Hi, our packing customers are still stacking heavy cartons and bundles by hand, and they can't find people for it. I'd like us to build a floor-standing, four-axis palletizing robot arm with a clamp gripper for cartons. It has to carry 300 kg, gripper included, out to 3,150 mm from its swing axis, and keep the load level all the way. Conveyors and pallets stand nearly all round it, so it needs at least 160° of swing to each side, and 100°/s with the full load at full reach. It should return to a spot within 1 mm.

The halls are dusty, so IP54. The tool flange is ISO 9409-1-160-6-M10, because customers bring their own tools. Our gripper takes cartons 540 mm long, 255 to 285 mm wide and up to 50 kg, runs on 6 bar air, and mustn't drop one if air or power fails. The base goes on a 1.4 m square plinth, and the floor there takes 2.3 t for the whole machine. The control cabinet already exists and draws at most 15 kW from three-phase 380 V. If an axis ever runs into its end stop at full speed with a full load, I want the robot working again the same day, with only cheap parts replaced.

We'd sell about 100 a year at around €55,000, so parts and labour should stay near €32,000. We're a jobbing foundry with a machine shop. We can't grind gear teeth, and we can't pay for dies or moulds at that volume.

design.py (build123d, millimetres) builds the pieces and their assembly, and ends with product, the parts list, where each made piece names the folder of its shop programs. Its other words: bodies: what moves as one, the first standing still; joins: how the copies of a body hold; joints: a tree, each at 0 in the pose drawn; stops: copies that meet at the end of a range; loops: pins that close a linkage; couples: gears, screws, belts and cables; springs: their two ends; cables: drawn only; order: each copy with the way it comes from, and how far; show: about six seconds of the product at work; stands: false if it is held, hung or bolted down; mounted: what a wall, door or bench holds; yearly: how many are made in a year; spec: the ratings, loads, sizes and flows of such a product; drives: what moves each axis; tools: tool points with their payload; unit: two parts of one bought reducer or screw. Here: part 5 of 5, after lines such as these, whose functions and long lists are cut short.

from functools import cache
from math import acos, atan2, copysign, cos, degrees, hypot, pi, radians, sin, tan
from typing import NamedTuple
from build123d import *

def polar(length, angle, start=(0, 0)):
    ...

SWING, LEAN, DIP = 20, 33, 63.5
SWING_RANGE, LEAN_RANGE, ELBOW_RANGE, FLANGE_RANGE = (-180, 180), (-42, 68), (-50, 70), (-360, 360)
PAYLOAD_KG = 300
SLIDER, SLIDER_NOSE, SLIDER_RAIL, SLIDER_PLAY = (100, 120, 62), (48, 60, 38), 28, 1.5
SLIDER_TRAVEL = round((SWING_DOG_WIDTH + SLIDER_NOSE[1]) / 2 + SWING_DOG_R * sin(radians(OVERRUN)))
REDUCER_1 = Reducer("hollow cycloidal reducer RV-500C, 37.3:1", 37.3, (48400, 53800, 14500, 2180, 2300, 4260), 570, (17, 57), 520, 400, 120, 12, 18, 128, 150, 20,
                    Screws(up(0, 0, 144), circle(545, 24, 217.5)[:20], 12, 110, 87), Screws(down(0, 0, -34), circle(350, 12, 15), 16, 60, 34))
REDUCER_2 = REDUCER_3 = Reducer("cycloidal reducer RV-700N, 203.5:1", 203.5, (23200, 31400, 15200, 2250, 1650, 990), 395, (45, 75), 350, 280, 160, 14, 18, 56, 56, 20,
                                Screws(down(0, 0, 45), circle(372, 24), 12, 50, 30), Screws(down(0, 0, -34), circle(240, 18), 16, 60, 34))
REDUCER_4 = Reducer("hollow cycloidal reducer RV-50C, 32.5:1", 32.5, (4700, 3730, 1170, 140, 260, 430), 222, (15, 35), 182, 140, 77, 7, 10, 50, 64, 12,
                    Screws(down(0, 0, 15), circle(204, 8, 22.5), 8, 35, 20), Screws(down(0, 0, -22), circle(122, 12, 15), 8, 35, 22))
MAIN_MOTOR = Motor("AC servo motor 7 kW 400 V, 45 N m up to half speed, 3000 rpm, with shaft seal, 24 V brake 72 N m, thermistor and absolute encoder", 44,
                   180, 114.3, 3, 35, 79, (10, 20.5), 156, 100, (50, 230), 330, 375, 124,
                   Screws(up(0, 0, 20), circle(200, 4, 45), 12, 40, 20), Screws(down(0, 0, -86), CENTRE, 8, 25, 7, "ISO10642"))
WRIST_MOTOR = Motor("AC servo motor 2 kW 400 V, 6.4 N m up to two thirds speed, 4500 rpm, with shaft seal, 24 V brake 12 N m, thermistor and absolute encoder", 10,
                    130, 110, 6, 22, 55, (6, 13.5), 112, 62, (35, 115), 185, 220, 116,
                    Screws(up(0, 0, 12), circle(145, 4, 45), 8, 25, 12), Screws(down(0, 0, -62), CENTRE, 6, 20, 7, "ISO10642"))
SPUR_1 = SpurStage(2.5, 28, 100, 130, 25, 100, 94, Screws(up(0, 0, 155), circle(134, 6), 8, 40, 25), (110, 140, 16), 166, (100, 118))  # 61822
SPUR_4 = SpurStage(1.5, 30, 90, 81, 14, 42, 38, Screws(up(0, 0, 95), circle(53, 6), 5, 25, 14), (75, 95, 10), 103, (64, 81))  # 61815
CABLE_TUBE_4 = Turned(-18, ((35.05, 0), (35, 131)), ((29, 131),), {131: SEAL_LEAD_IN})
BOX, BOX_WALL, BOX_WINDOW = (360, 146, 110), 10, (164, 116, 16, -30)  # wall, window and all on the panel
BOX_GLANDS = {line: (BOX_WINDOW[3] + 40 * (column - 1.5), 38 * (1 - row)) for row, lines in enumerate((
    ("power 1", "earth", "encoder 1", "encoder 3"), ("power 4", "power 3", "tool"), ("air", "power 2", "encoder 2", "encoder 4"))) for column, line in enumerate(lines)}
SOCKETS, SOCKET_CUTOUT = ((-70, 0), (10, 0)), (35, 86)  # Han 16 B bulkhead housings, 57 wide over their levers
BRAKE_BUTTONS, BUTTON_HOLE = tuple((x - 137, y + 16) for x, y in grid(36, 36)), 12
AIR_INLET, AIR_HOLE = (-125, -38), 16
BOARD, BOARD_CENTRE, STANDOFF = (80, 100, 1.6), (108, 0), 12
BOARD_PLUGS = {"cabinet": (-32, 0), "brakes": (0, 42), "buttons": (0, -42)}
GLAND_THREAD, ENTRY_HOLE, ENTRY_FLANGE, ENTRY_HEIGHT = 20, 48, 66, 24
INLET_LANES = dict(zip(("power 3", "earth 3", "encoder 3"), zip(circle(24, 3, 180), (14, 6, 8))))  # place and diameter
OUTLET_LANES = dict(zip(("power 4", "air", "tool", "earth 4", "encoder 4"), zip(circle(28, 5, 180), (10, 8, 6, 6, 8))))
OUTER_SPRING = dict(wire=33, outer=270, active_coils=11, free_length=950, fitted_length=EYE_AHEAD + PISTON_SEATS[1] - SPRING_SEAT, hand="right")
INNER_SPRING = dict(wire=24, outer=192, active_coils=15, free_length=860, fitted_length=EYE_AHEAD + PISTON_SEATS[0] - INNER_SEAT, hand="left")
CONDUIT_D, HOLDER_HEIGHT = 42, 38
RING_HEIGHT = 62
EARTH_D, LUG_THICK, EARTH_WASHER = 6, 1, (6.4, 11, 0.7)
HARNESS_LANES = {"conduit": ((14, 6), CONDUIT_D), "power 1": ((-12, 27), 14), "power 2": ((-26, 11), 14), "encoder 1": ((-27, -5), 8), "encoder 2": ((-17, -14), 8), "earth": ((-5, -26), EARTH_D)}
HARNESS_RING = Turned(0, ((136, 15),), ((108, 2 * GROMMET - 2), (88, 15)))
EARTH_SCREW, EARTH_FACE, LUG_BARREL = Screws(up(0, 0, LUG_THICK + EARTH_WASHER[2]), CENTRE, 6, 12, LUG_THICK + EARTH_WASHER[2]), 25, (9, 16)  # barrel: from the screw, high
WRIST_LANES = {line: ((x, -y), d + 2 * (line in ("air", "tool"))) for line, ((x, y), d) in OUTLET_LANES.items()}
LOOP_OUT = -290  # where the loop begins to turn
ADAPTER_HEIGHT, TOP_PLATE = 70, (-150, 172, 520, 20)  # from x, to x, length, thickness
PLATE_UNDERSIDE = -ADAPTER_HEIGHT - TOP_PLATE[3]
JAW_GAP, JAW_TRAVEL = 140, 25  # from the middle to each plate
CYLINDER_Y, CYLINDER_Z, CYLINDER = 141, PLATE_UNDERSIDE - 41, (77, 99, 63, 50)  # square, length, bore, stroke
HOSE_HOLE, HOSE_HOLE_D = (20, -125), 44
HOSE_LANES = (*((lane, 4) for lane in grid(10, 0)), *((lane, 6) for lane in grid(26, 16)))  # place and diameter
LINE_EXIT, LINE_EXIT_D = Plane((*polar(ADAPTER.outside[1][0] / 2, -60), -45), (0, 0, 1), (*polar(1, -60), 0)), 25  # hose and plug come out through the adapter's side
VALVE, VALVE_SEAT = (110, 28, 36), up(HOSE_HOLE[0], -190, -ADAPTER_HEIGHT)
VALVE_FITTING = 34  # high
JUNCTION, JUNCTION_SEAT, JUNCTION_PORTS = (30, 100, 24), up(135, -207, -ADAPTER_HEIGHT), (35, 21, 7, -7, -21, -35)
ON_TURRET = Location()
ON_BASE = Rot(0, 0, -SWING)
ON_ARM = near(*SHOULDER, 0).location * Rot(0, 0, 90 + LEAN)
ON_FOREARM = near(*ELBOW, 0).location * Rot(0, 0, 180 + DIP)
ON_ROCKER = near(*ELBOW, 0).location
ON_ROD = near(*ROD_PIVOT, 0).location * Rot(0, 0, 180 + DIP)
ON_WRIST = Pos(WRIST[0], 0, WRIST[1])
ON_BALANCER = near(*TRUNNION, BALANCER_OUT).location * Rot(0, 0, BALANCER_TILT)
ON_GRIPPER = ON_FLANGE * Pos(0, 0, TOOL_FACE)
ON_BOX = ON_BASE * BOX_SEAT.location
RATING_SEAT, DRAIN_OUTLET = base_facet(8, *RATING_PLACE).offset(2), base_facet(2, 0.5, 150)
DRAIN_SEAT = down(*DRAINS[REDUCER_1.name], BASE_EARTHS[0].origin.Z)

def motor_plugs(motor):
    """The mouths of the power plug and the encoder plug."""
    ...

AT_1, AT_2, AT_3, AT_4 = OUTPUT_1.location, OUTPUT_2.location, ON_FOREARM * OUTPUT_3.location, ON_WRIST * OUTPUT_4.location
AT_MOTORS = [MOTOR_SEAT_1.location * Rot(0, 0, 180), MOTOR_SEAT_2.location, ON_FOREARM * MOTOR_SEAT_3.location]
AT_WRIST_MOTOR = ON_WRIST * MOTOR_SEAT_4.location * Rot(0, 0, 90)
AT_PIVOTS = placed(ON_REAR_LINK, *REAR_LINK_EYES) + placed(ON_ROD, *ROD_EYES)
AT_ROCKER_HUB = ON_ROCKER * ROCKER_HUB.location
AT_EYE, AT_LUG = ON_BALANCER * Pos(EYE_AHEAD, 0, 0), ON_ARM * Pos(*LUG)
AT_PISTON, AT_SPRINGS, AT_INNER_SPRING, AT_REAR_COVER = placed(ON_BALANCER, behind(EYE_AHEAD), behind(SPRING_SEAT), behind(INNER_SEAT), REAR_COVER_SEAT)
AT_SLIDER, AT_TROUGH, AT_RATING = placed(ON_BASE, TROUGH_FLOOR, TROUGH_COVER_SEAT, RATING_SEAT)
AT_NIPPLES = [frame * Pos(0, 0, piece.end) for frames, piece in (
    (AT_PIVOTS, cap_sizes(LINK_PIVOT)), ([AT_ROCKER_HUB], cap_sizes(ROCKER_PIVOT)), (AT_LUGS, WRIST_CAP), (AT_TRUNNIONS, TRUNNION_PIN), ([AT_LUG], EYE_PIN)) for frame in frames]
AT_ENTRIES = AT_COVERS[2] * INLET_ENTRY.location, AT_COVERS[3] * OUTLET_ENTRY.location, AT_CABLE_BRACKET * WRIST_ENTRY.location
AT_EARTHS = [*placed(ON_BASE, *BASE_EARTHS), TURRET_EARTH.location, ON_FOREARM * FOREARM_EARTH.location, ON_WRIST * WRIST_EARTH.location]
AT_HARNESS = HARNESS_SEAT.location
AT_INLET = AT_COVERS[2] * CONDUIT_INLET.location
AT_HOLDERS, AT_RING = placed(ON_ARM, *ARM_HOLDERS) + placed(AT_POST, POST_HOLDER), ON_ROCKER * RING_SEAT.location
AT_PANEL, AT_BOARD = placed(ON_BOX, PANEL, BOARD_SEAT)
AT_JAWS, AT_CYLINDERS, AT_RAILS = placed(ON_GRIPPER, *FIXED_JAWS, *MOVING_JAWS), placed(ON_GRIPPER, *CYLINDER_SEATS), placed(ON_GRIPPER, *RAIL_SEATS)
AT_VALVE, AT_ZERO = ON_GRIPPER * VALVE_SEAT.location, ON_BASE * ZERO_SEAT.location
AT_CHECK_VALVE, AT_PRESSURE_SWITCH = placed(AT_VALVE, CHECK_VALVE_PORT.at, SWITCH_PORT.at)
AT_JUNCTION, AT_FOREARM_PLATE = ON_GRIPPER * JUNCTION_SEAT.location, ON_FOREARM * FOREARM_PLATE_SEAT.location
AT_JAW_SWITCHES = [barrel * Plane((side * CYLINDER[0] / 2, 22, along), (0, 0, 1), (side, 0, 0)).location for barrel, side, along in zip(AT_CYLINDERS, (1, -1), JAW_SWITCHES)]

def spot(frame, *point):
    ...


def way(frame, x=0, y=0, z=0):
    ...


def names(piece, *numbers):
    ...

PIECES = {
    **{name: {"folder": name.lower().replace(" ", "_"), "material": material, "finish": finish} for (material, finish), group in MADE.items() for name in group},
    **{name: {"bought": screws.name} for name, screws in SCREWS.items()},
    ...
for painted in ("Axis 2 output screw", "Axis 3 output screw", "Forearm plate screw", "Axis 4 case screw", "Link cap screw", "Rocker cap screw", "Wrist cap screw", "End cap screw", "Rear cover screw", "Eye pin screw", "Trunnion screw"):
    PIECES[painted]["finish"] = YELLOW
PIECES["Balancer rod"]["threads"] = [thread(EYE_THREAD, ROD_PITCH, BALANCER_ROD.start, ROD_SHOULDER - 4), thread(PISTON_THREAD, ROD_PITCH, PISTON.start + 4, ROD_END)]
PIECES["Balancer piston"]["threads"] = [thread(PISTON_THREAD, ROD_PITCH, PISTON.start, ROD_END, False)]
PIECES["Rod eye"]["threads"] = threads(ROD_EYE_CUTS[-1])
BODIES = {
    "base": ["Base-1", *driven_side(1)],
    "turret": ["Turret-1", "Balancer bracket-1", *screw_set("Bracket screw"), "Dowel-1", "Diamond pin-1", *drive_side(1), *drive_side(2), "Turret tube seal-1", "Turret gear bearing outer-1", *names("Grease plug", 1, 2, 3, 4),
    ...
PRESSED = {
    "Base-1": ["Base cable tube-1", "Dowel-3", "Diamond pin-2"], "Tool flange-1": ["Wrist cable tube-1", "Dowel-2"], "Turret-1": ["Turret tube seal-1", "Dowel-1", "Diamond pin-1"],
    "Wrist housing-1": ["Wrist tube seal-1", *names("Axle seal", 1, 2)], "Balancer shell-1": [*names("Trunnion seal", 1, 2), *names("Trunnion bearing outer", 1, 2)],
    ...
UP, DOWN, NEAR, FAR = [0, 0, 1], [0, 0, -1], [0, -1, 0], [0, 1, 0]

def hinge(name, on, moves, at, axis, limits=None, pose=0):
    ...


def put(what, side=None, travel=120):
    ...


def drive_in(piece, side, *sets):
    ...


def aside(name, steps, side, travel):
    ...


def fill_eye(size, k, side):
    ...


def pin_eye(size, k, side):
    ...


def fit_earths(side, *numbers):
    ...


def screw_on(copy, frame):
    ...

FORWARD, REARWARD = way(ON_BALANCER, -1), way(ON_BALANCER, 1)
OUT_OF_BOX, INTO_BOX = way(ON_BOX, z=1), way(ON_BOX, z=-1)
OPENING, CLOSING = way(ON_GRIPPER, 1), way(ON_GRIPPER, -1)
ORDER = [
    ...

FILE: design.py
    *aside("front rod", [put("Front rod-1"), *fill_eye("Link", 3, FAR), *fill_eye("Link", 4, NEAR)], way(ON_ROD, y=-1), 200), *pin_eye("Link", 3, FAR), *pin_eye("Link", 4, NEAR),

    *(screw_on(f"Grease nipple-{k + 1}", place) for k, place in enumerate(AT_NIPPLES)),
    *aside("box", [put("Connector box-1"), put(names("Cable gland", *range(1, len(BOX_GLANDS) + 1)), INTO_BOX)], OUT_OF_BOX, 120), drive_in("Box screw", OUT_OF_BOX), put("Panel gasket-1", OUT_OF_BOX),
    *aside("panel", [put("Connector panel-1"), put(["Power socket-1", "Signal socket-1"], OUT_OF_BOX), drive_in("Socket screw", OUT_OF_BOX, 1, 2),
                     put([*names("Release button", 1, 2, 3, 4), "Air inlet-1"], OUT_OF_BOX)], OUT_OF_BOX, 120),
    drive_in("Panel screw", OUT_OF_BOX), put("Lid gasket-1", OUT_OF_BOX),
    *aside("lid", [put("Service lid-1"), put(names("Standoff", 1, 2, 3, 4), OUT_OF_BOX), put("Service board-1", INTO_BOX), drive_in("Board screw", INTO_BOX)], OUT_OF_BOX, 120),
    drive_in("Lid screw", OUT_OF_BOX),
    put(["Inlet cover-1", "Outlet cover-1"], FAR), drive_in("Cover screw", FAR, 3, 4), put(["Conduit fitting-1", "Inlet split gland-1", "Outlet split gland-1"], FAR), drive_in("Fitting screw", FAR, 1, 2, 3),
    put("Conduit post-1", NEAR), drive_in("Post screw", NEAR), put(names("Conduit clamp", 1, 2, 3), NEAR), drive_in("Holder screw", NEAR, 1, 2), drive_in("Post holder screw", NEAR),
    put("Conduit swivel holder-1", UP), drive_in("Holder screw", UP, 3),
    put("Wrist cable bracket-1", FAR), drive_in("Cable bracket screw", FAR), put("Wrist split gland-1", FAR), drive_in("Fitting screw", FAR, 4),
    *fit_earths(FAR, 6), *fit_earths(UP, 7),
    *aside("gripper frame", [put("Gripper plate-1"), put("Hose grommet-1", UP), put("Hose grommet-2", DOWN),
                             put("Dowel-4", UP), put("Gripper adapter-1", UP), put("Solenoid valve-1", UP), drive_in("Valve screw", UP), screw_on("Check valve-1", AT_CHECK_VALVE),
                             screw_on("Pressure switch-1", AT_PRESSURE_SWITCH), put("Junction box-1", UP), drive_in("Junction screw", UP), put("Fixed beam-1", DOWN), drive_in("Beam screw", UP),
                             put(names("Rail", 1, 2), DOWN), drive_in("Rail screw", DOWN, 1, 2), put(names("Rail carriage", 1, 2), OPENING),
                             *(put([f"Cylinder {part}-{k}" for part in ("barrel", "rod", "switch")], DOWN) for k in (1, 2)), drive_in("Barrel screw", CLOSING, 1, 2)], DOWN, 60),
    drive_in("Tool screw", DOWN), put("Moving beam-1", OPENING), drive_in("Carriage screw", DOWN, 1, 2), drive_in("Rod end screw", OPENING, 1, 2),
    *(step for k, side in ((1, CLOSING), (2, CLOSING), (3, OPENING), (4, OPENING)) for step in (
        *aside(f"jaw {k}", [put(f"Jaw plate-{k}"), put(f"Jaw pad-{k}", [-v for v in side])], side, 60), drive_in("Plate screw", side, k),
        put(f"Jaw strip-{k}", side, 30), drive_in("Strip screw", side, k))),
    put("Carton-1", way(ON_GRIPPER, y=-1), 560),
]


def via(body, frame, point, heading):
    return [body, spot(frame, *point), way(frame, *heading)]


def cable(d, finish, *through):
    return {"d": d, "finish": finish, "through": list(through)}


def into_the_base(line):
    """From the back of the panel, through its gland in the floor of the box, into a loop of slack."""
    across, high = BOX_GLANDS[line]
    return [via("base", AT_PANEL, (*PANEL_ENDS[line], -22), DOWN), *(via("base", ON_BOX, (across, high, z), DOWN) for z in (BOX_WALL, -40)), via("base", ON_BASE, (250, across, 60 + high), AHEAD)]


def up_the_tube(lane):
    return [via("base", AT_1, (*lane, -36), UP), *(via("turret", AT_HARNESS, (*lane, z), UP) for z in (-6, HARNESS_RING.end))]


def up_the_base(line):
    return into_the_base(line) + up_the_tube(HARNESS_LANES[line][0])


def at_lug(body, k, heading):
    return via(body, AT_EARTHS[k - 1], (LUG_BARREL[0], 0, LUG_BARREL[1]), heading)


def into_plug(body, frame, motor, plug):
    return via(body, frame, motor_plugs(motor)[plug], (-1, 0, 0))


def out_of_gland(line):
    entry, (lane, _) = (AT_ENTRIES[0], INLET_LANES[line]) if line in INLET_LANES else (AT_ENTRIES[1], OUTLET_LANES[line])
    return [via("forearm", entry, (*lane, z), UP) for z in (-8, ENTRY_HEIGHT + 2)]


def in_the_conduit(lane):
    """From the base to the inside of the forearm, keeping one lane of the conduit's section."""
    vias, across, before = [via("forearm", AT_INLET, (*lane, -25), DOWN)], Vector(way(AT_INLET, 1)), Vector(CONDUIT_WAY[-1][2])
    for body, at, heading in CONDUIT_WAY[::-1]:
        along = Vector(heading)
        across, before = across - (before + along) * (across.dot(along) / (1 + before.dot(along))), along
        vias.append([body, spot(Plane(at, across, -along).location, *lane, 0), heading])
    return vias[::-1]


def to_the_wrist(line, lane):
    """Down the forearm, round the loop and in through the wrist's gland."""
    outlet, inlet = OUTLET_LANES[line][0], WRIST_LANES[line][0]
    legs = [-LOOP_OUT - entry.position.Y for entry in AT_ENTRIES[1:]]
    return [*in_the_conduit(lane), via("forearm", ON_FOREARM, (760, -62 + lane[1], 10 + lane[0]), BACK), *out_of_gland(line),
            via("forearm", AT_ENTRIES[1], (outlet[0] - 10, outlet[1], legs[0] - outlet[0]), UP), via("wrist", AT_ENTRIES[2], (inlet[0] - 10, inlet[1], legs[1] - inlet[0]), DOWN),
            *(via("wrist", AT_ENTRIES[2], (*inlet, z), DOWN) for z in (ENTRY_HEIGHT + 2, -8))]


def through_the_wrist(y):
    return [via("wrist", ON_WRIST, (10, 114, 94 + 1.6 * y), AHEAD), via("wrist", ON_WRIST, (-150, 106, 94 + 1.6 * y), (-1, -0.3, 0)),
            via("wrist", ON_WRIST, (-212 + y, 45, 88 + y), (-0.35, -1, -0.25)), via("wrist", AT_4, (y, 0, 195), DOWN), via("wrist", AT_4, (0, y, CABLE_TUBE_4.end), DOWN),
            via("flange", ON_GRIPPER, (*polar(y, 30), 0), DOWN), *(via("flange", ON_GRIPPER * LINE_EXIT.location, (0, -y, z), UP) for z in (-52, 0))]


def from_junction(k):
    return via("flange", AT_JUNCTION, (-JUNCTION[0] / 2 - 4, JUNCTION_PORTS[k], JUNCTION[2] / 2), AHEAD)


def to_jaw_switch(k):
    """Over the air hose, down through the plate, to the switch on a cylinder."""
    x = HOSE_HOLE[0] + HOSE_LANES[k][0][0]
    return [from_junction(1 - k), via("flange", ON_GRIPPER, (88, -185 + 16 * k, -22), (-0.3, 0.5, 1)), via("flange", ON_GRIPPER, (x + 25, -150 + 10 * k, 8), (-1, 1, 0)),
            *(via("flange", ON_GRIPPER, (x, HOSE_HOLE[1], z), DOWN) for z in (-ADAPTER_HEIGHT, PLATE_UNDERSIDE)),
            via("flange", ON_GRIPPER, (-20, -65 + 65 * k, CYLINDER_Z + 22), (-1, 0.3 + 3 * k, 0)), via("flange", AT_JAW_SWITCHES[k], (0, 0, 5), DOWN)]


def to_cylinder(k, port, lane):
    """From the valve, down through the plate, to the inner side of a cylinder."""
    side = 2 * k - 1
    return [via("flange", AT_VALVE, (lane, VALVE[1] / 2, 20 + 10 * k), FAR),
            *(via("flange", ON_GRIPPER, (HOSE_HOLE[0] + lane, HOSE_HOLE[1] + 8 * side, z), DOWN) for z in (-ADAPTER_HEIGHT, PLATE_UNDERSIDE)),
            via("flange", ON_GRIPPER, (lane, -55 - lane + 35 * k, CYLINDER_Z + lane / 2), (-1, 0.2 + k, 0)), via("flange", AT_CYLINDERS[k], (-side * CYLINDER[0] / 2, lane / 2, port), (side, 0, 0))]


# Rails, all from the cabinet, which holds the fuses, and whose two-channel stop circuit cuts the drives and drops the brakes:
#   380 V three-phase and earth from four drives, by the power socket: motors 1 to 3 take 20 A, 55 A at peak, on 4 mm2; motor 4 takes 6 A, 17 A at peak, on 1.5 mm2.
#     Each drive guards its motor against overload, by its current and by the motor's thermistor.
#   24 V 6 A from the cabinet's supply, by the signal socket and the service board: the brakes, 1 A each, on two cores of each motor's power cable.
#     A release button feeds its brake through a fuse and a diode, only while the cabinet's key switch is set to service and the drives are off.
#     The cabinet switches each brake by a dry contact, and the board clamps its coil at 40 V, so that it closes within 0.05 s.
#   5 V 0.2 A from each drive, by the signal socket: the encoder and thermistor, on each motor's encoder cable.
#     The board's 3.6 V cell keeps the turn counts, and a capacitor keeps them for half an hour while the cell is changed.
#   24 V 0.2 A by the signal socket and the tool cable, which plugs into the gripper's junction box: one output for each coil of the valve, which stays as it is without power,
#     and three inputs: jaw open, jaw shut on nothing, and clamping pressure over 5 bar. The controller lifts only with the pressure switch made and both jaw switches off.
#   Air, 6 bar, by the air inlet; the check valve keeps the clamp shut if the supply fails. The valve's silencers and the Y-pieces to the cylinders are left undrawn
#   Earth, 6 mm2: from the power socket to the base, and from there to turret, forearm and wrist, each lead on a screw of its own.
# The conduit carries the cables of motors 3 and 4, two earth leads, the tool cable and the air hose from the turret to the forearm.
# Axis 1 twists only the loose length in the base, between the glands of the box and the grommet on the turret.
POWER, SIGNAL, SLEEVED, HOSE, WIRE, EARTH = "#d9661a rubber", "#2f6b3a rubber", "#2b2a31 rubber", "#3a62b0 plastic", "grey plastic", "green plastic"
AHEAD, BACK = (-1, 0, 0), (1, 0, 0)
CONDUIT_WAY = [
    *up_the_tube(HARNESS_LANES["conduit"][0]),
    via("turret", ON_TURRET, (125, 83, 705), (0.82, 0.57, 0)), via("turret", ON_TURRET, (290, 135, 680), (1, 0, -0.3)), via("turret", ON_TURRET, (440, -20, 610), (0, -1, -0.2)),
    via("turret", ON_TURRET, (435, -310, 592), (-0.1, -1, 0)), via("turret", ON_TURRET, (280, -462, 602), (-1, -0.05, 0.08)),
    via("turret", AT_HOLDERS[2], (20, 0, HOLDER_HEIGHT), AHEAD), via("turret", AT_HOLDERS[2], (-20, 0, HOLDER_HEIGHT), AHEAD), via("turret", ON_TURRET, (-230, -440, 604), (-1, 0.25, 0.03)),
    via("lower arm", ON_ARM, (-105, 115, 370), (1, 0.12, -0.25)), via("lower arm", ON_ARM, (120, 58, 335), (1, -0.4, -0.08)),
    *(via("lower arm", holder, (x, 0, HOLDER_HEIGHT), BACK) for holder in AT_HOLDERS[:2] for x in (-20, 20)),
    via("lower arm", ON_ARM, (1220, 0, 400), (1, -0.03, 0.22)), via("rocker", ON_ROCKER, (-118, 220, 428), (-0.45, 0.9, 0)),
    via("rocker", AT_RING, (12, 0, RING_HEIGHT), AHEAD), via("rocker", AT_RING, (-60, 0, RING_HEIGHT), AHEAD),
    via("rocker", ON_ROCKER, (-205, 170, -170), (-0.1, -0.7, -0.7)), via("forearm", AT_INLET, (-200, 40, 250), (1, -0.2, 0)), via("forearm", AT_INLET, (0, 0, 50), DOWN), via("forearm", AT_INLET, (0, 0, 20), DOWN),
]
POWER_X, SIGNAL_X = (x for x, _ in SOCKETS)
PANEL_ENDS = {"power 1": (POWER_X - 6, 28), "power 2": (POWER_X + 4, -28), "power 3": (POWER_X + 4, 8), "power 4": (POWER_X - 6, -9), "earth": (POWER_X + 9, 38), "air": AIR_INLET,
              "encoder 1": (SIGNAL_X - 8, 30), "encoder 2": (SIGNAL_X - 8, -30), "encoder 3": (SIGNAL_X + 8, 30), "encoder 4": (SIGNAL_X + 8, -30), "tool": (SIGNAL_X - 8, 8)}
CABLES = [
    cable(CONDUIT_D, "#2b2a31 plastic", *CONDUIT_WAY[1:]),
    cable(14, POWER, *up_the_base("power 1"), via("turret", ON_TURRET, (-108, 100, 700), (-0.1, 1, 0.2)), via("turret", ON_TURRET, (-190, 172, 750), (-0.2, 0, 1)), into_plug("turret", AT_MOTORS[0], MAIN_MOTOR, 0)),
    cable(8, SIGNAL, *up_the_base("encoder 1"), via("turret", ON_TURRET, (-108, 100, 820), (-0.1, 1, 0.5)), via("turret", ON_TURRET, (-150, 165, 880), UP), into_plug("turret", AT_MOTORS[0], MAIN_MOTOR, 1)),
    cable(14, POWER, *up_the_base("power 2"), via("turret", ON_TURRET, (-108, 100, 650), (-0.1, 1, 0.1)), via("turret", ON_TURRET, (-190, 270, 760), (0, 0.3, 1)), into_plug("turret", AT_MOTORS[1], MAIN_MOTOR, 0)),
    cable(8, SIGNAL, *up_the_base("encoder 2"), via("turret", ON_TURRET, (-108, 100, 622), (-0.1, 1, 0)), via("turret", ON_TURRET, (-200, 370, 770), (0, 0.4, 1)), into_plug("turret", AT_MOTORS[1], MAIN_MOTOR, 1)),
    cable(14, SLEEVED, *into_the_base("power 3"), *in_the_conduit((9, 0)), via("forearm", AT_INLET, (-36, 0, -105), AHEAD), *out_of_gland("power 3"),
          via("forearm", AT_MOTORS[2], (330, 60, 200), (-1, -0.3, 0.5)), into_plug("forearm", AT_MOTORS[2], MAIN_MOTOR, 0)),
    cable(8, SLEEVED, *into_the_base("encoder 3"), *in_the_conduit((-13, 0)), via("forearm", AT_INLET, (-40, 8, -58), AHEAD), *out_of_gland("encoder 3"),
          via("forearm", AT_MOTORS[2], (300, 60, 300), (-1, -0.3, 0.7)), into_plug("forearm", AT_MOTORS[2], MAIN_MOTOR, 1)),
    cable(10, SLEEVED, *into_the_base("power 4"), *to_the_wrist("power 4", (0, 12)),
          *(via("wrist", ON_WRIST, point, AHEAD) for point in ((8, 128, 83), (-270, 141, 92))), into_plug("wrist", AT_WRIST_MOTOR, WRIST_MOTOR, 0)),
    cable(8, SLEEVED, *into_the_base("encoder 4"), *to_the_wrist("encoder 4", (1, -13)),
          *(via("wrist", ON_WRIST, point, AHEAD) for point in ((6, 133, 98), (-275, 108, 177))), into_plug("wrist", AT_WRIST_MOTOR, WRIST_MOTOR, 1)),
    cable(8, HOSE, *into_the_base("air"), *to_the_wrist("air", (-8, -8)), *through_the_wrist(-5), via("flange", AT_CHECK_VALVE, (0, 0, VALVE_FITTING), DOWN)),
    cable(6, WIRE, *into_the_base("tool"), *to_the_wrist("tool", (-9, 8)), *through_the_wrist(5), via("flange", AT_JUNCTION, (0, JUNCTION[1] / 2 + 14, JUNCTION[2] / 2), NEAR)),
    cable(EARTH_D, EARTH, *into_the_base("earth"), at_lug("base", 4, DOWN)),
    cable(EARTH_D, EARTH, at_lug("base", 1, UP), via("base", ON_BASE, (65, -36, 190), AHEAD), *up_the_tube(HARNESS_LANES["earth"][0]), via("turret", AT_HARNESS, (-28, -43, 50), (-1, -0.75, 0)), at_lug("turret", 5, DOWN)),
    cable(EARTH_D, EARTH, at_lug("base", 2, UP), via("base", ON_BASE, (70, -8, 190), AHEAD), *in_the_conduit((10, -11)), via("forearm", AT_INLET, (-26, -13, -70), AHEAD), *out_of_gland("earth 3"),
          via("forearm", AT_MOTORS[2], (260, 55, 75), AHEAD), at_lug("forearm", 6, DOWN)),
    cable(EARTH_D, EARTH, at_lug("base", 3, UP), via("base", ON_BASE, (70, 14, 190), AHEAD), *to_the_wrist("earth 4", (-3, 0)),
          via("wrist", ON_WRIST, (28, 143, 109), AHEAD), via("wrist", ON_WRIST, (-105, 153, 98), (-1, 0, -0.25)), at_lug("wrist", 7, DOWN)),
    *(cable(6, HOSE, *to_cylinder(k, port, lane)) for k in (0, 1) for port, lane in ((12, -13), (CYLINDER[1] - 7, 13))),
    *(cable(4, WIRE, *to_jaw_switch(k)) for k in (0, 1)),
    cable(4, WIRE, from_junction(2), via("flange", AT_VALVE, (VALVE[0] / 2, -9, 12), AHEAD)),
    cable(4, WIRE, from_junction(4), via("flange", AT_VALVE, (-VALVE[0] / 2, -49, 12), AHEAD), via("flange", AT_VALVE, (-VALVE[0] / 2 - 22, -29, 12), FAR), via("flange", AT_VALVE, (-VALVE[0] / 2, -9, 12), BACK)),
    cable(4, WIRE, from_junction(3), via("flange", AT_VALVE, (55, -32, 42), (-1, 0.3, 0.7)), via("flange", AT_PRESSURE_SWITCH, (8.5, 0, VALVE_FITTING - 8), AHEAD)),
    cable(8, "white plastic", via("base", ON_BASE * DRAIN_SEAT.location, (0, 0, 20), UP), via("base", ON_BASE * DRAIN_OUTLET.location, (0, 0, -26), UP)),
    *(cable(1.8, colour, via("base", AT_PANEL, (x, y + 5 * pole - 2.5, -20), DOWN), *(via("base", AT_PANEL, (along, 51 + 3 * pole, -52 - 3 * k), BACK) for along in (-85, 50)),
            via("base", AT_BOARD, (2.5 * (k + 4 * pole - 3.5), BOARD_PLUGS["buttons"][1], BOARD[2]), DOWN))
      for k, (x, y) in enumerate(BRAKE_BUTTONS) for pole, colour in enumerate(("red plastic", "blue plastic"))),
    cable(6, WIRE, via("base", AT_PANEL, (SOCKETS[1][0], 0, -22), DOWN), via("base", AT_PANEL, (44, 0, -85), BACK), via("base", AT_BOARD, (*BOARD_PLUGS["cabinet"], BOARD[2]), DOWN)),
    cable(6, WIRE, via("base", AT_PANEL, (POWER_X + 14, -39, -22), DOWN), via("base", AT_PANEL, (-15, -50, -70), BACK), via("base", AT_PANEL, (60, -50, -85), BACK), via("base", AT_BOARD, (*BOARD_PLUGS["brakes"], BOARD[2]), DOWN)),
]


product = {
    "name": "Four-axis palletizing robot arm, 300 kg",
    "yearly": 100,
    "pieces": PIECES,
    "bodies": BODIES,
    "joins": [[copy, seat, "press"] for seat, group in PRESSED.items() for copy in group] + [[f"Jaw pad-{k}", f"Jaw plate-{k}", "glue"] for k in (1, 2, 3, 4)],
    "joints": [
        hinge("swing", "base", "turret", spot(AT_1, 0, 0, 60), UP, SWING_RANGE, SWING),
        hinge("shoulder", "turret", "lower arm", spot(ON_ARM), NEAR, LEAN_RANGE, LEAN),
        # The elbow opens fully only with the lower arm forward: the controller keeps the forearm under its greatest elevation, and the rocker's dog stops it there.
        hinge("elbow", "lower arm", "forearm", spot(ON_FOREARM), FAR, ELBOW_RANGE, LEAN - DIP),
        hinge("wrist pivot", "forearm", "wrist", spot(ON_WRIST), NEAR),
        hinge("flange turn", "wrist", "flange", spot(AT_4, 0, 0, 35), UP, FLANGE_RANGE, -SWING),
        hinge("rocker pivot", "lower arm", "rocker", spot(AT_ROCKER_HUB, 0, 0, 42), NEAR),
        hinge("rear link pivot", "turret", "rear link", spot(AT_PIVOTS[0], 0, 0, 36), NEAR),
        hinge("front rod pivot", "rocker", "front rod", spot(AT_PIVOTS[2], 0, 0, 36), NEAR),
        hinge("trunnion", "turret", "balancer", spot(ON_BALANCER), NEAR),
        {"name": "balancer stroke", "type": "slide", "on": "balancer", "moves": "balancer rod", "at": spot(AT_SPRINGS), "axis": FORWARD},
        {"name": "grip", "type": "slide", "on": "flange", "moves": "jaw", "at": spot(AT_RAILS[0]), "axis": OPENING, "range": [0, JAW_TRAVEL]},
        {"name": "swing stop", "type": "slide", "on": "base", "moves": "swing stop", "at": spot(AT_SLIDER, 0, 0, SLIDER[2] / 2), "axis": way(ON_BASE, y=1), "range": [-SLIDER_TRAVEL, SLIDER_TRAVEL]},
        hinge("centre gear 1", "turret", "centre gear 1", spot(AT_1, 0, 0, SPUR_1.bearing_z + SPUR_1.bearing[2] / 2), UP),
        hinge("rotor 1", "turret", "rotor 1", spot(AT_MOTORS[0], 0, 0, 140), UP),
        hinge("rotor 2", "turret", "rotor 2", spot(AT_MOTORS[1], 0, 0, 140), NEAR),
        hinge("rotor 3", "forearm", "rotor 3", spot(AT_MOTORS[2], 0, 0, 140), FAR),
        hinge("centre gear 4", "wrist", "centre gear 4", spot(AT_4, 0, 0, SPUR_4.bearing_z + SPUR_4.bearing[2] / 2), UP),
        hinge("rotor 4", "wrist", "rotor 4", spot(AT_WRIST_MOTOR, 0, 0, 75), UP),
    ],
    "stops": [{"joint": "grip", "at": JAW_TRAVEL, "between": ["Cylinder rod-1", "Cylinder barrel-1"]}, {"joint": "grip", "at": 0, "between": ["Jaw pad-3", "Carton-1"]},
              *({"joint": "swing stop", "at": side * SLIDER_TRAVEL, "between": [f"Crush cup-{k}", "Base-1"]} for k, side in ((3, 1), (4, -1)))],
    "loops": [{"between": ["rear link", "rocker"], "at": spot(AT_PIVOTS[1], 0, 0, 36), "axis": NEAR},
              {"between": ["front rod", "wrist"], "at": spot(AT_PIVOTS[3], 0, 0, 36), "axis": NEAR},
              {"between": ["balancer rod", "lower arm"], "at": spot(AT_EYE), "axis": NEAR}],
    "couples": [
        {"follows": "centre gear 1", "drive": "swing", "ratio": -REDUCER_1.ratio, "between": ["Reducer 1 input gear-1", "Reducer 1 crankshaft-1"], "unit": True},
        {"follows": "rotor 1", "drive": "centre gear 1", "ratio": -SPUR_1.wheel / SPUR_1.pinion, "between": ["Turret pinion-1", "Turret centre gear-1"]},
        {"follows": "rotor 2", "drive": "shoulder", "ratio": REDUCER_2.ratio, "between": ["Reducer 2 input gear-1", "Reducer 2 crankshaft-1"], "unit": True},
        {"follows": "rotor 3", "drive": "elbow", "ratio": -REDUCER_3.ratio, "between": ["Reducer 3 input gear-1", "Reducer 3 crankshaft-1"], "unit": True},
        {"follows": "centre gear 4", "drive": "flange turn", "ratio": REDUCER_4.ratio, "between": ["Reducer 4 input gear-1", "Reducer 4 crankshaft-1"], "unit": True},
        {"follows": "rotor 4", "drive": "centre gear 4", "ratio": -SPUR_4.wheel / SPUR_4.pinion, "between": ["Wrist pinion-1", "Wrist centre gear-1"]},
    ],
    "springs": [{"copy": copy, "from": ["balancer", spot(seat)], "to": ["balancer rod", spot(seat, 0, 0, spring["fitted_length"])]}
                for copy, seat, spring in (("Outer spring-1", AT_SPRINGS, OUTER_SPRING), ("Inner spring-1", AT_INNER_SPRING, INNER_SPRING))],
    # Rated is the lesser of what the motor gives through its gearing and the reducer's life rating; peak is within the reducer's limit for starting and stopping.
    # With 300 kg the shoulder holds 7,000 N m at most after the balancer's share, and the elbow 6,200 with the forearm level.
    # The speeds are the most that each axis reaches. The controller lowers them by the load that it is told: it keeps each drive's mean torque within rated,
    # and the moment on the wrist reducer's bearing within 1,760 N m, which with 300 kg centred 310 mm under the tool face allows a swing of 120 degrees a second at full reach.
    # It also caps the drives' common draw from the mains at 14 kW, and holds the swing to 9,000 N m while the lower arm leans more than 30 degrees forward, to spare the shoulder reducer's bearing.
    "drives": [
        {"joint": "swing", "by": ["Main motor stator-1", "Main motor rotor-1"], "rated": 4600, "peak": 11500, "speed": 133, "brake": True},
        {"joint": "shoulder", "by": ["Main motor stator-2", "Main motor rotor-2"], "rated": 7000, "peak": 17500, "speed": 83, "brake": True},
        {"joint": "elbow", "by": ["Main motor stator-3", "Main motor rotor-3"], "rated": 7000, "peak": 12500, "speed": 83, "brake": True},
        {"joint": "flange turn", "by": ["Wrist motor stator-1", "Wrist motor rotor-1"], "rated": 490, "peak": 1200, "speed": 222, "brake": True},
        {"joint": "grip", "by": ["Cylinder barrel-1", "Cylinder rod-1"], "rated": 3150, "peak": 3500, "speed": 150},  # both cylinders together, pulling; only one is named
    ],
    "tools": [{"on": "Tool flange-1", "at": spot(ON_GRIPPER), "payload_kg": PAYLOAD_KG}],
    "cables": CABLES,
    "order": ORDER,
    "show": [
        {"move": {"grip": JAW_TRAVEL}, "seconds": 0.3}, {"move": {"grip": 0}, "seconds": 0.3},
        {"move": {"shoulder": -35, "elbow": 20}, "seconds": 1},
        {"move": {"swing": 90, "shoulder": 5, "elbow": 60, "flange turn": 90}, "seconds": 1.3},
        {"move": {"swing": 90, "shoulder": 24, "elbow": 48, "flange turn": 110}, "seconds": 0.8},
        {"move": {"grip": JAW_TRAVEL}, "seconds": 0.3}, {"move": {"grip": 0}, "seconds": 0.3},
        {"move": {"swing": 40, "shoulder": -20, "elbow": 25, "flange turn": 40}, "seconds": 1},
        {"move": {"swing": 0, "shoulder": 0, "elbow": 0, "flange turn": 0}, "seconds": 1},
    ],
    "stands": False,
    "mounted": ["Base-1"],  # by eight M20 anchors, inside a fenced cell
    # Gear rooms, bearings, motors and the connector box are sealed; the hollows of base and arms hold no terminals, and the balancer breathes.
    "spec": {"grams": 2_000_000, "volts": 380, "watts": 15000, "ip": 54, "mates": [["Tool flange-1", "PCD 160"]]},
}
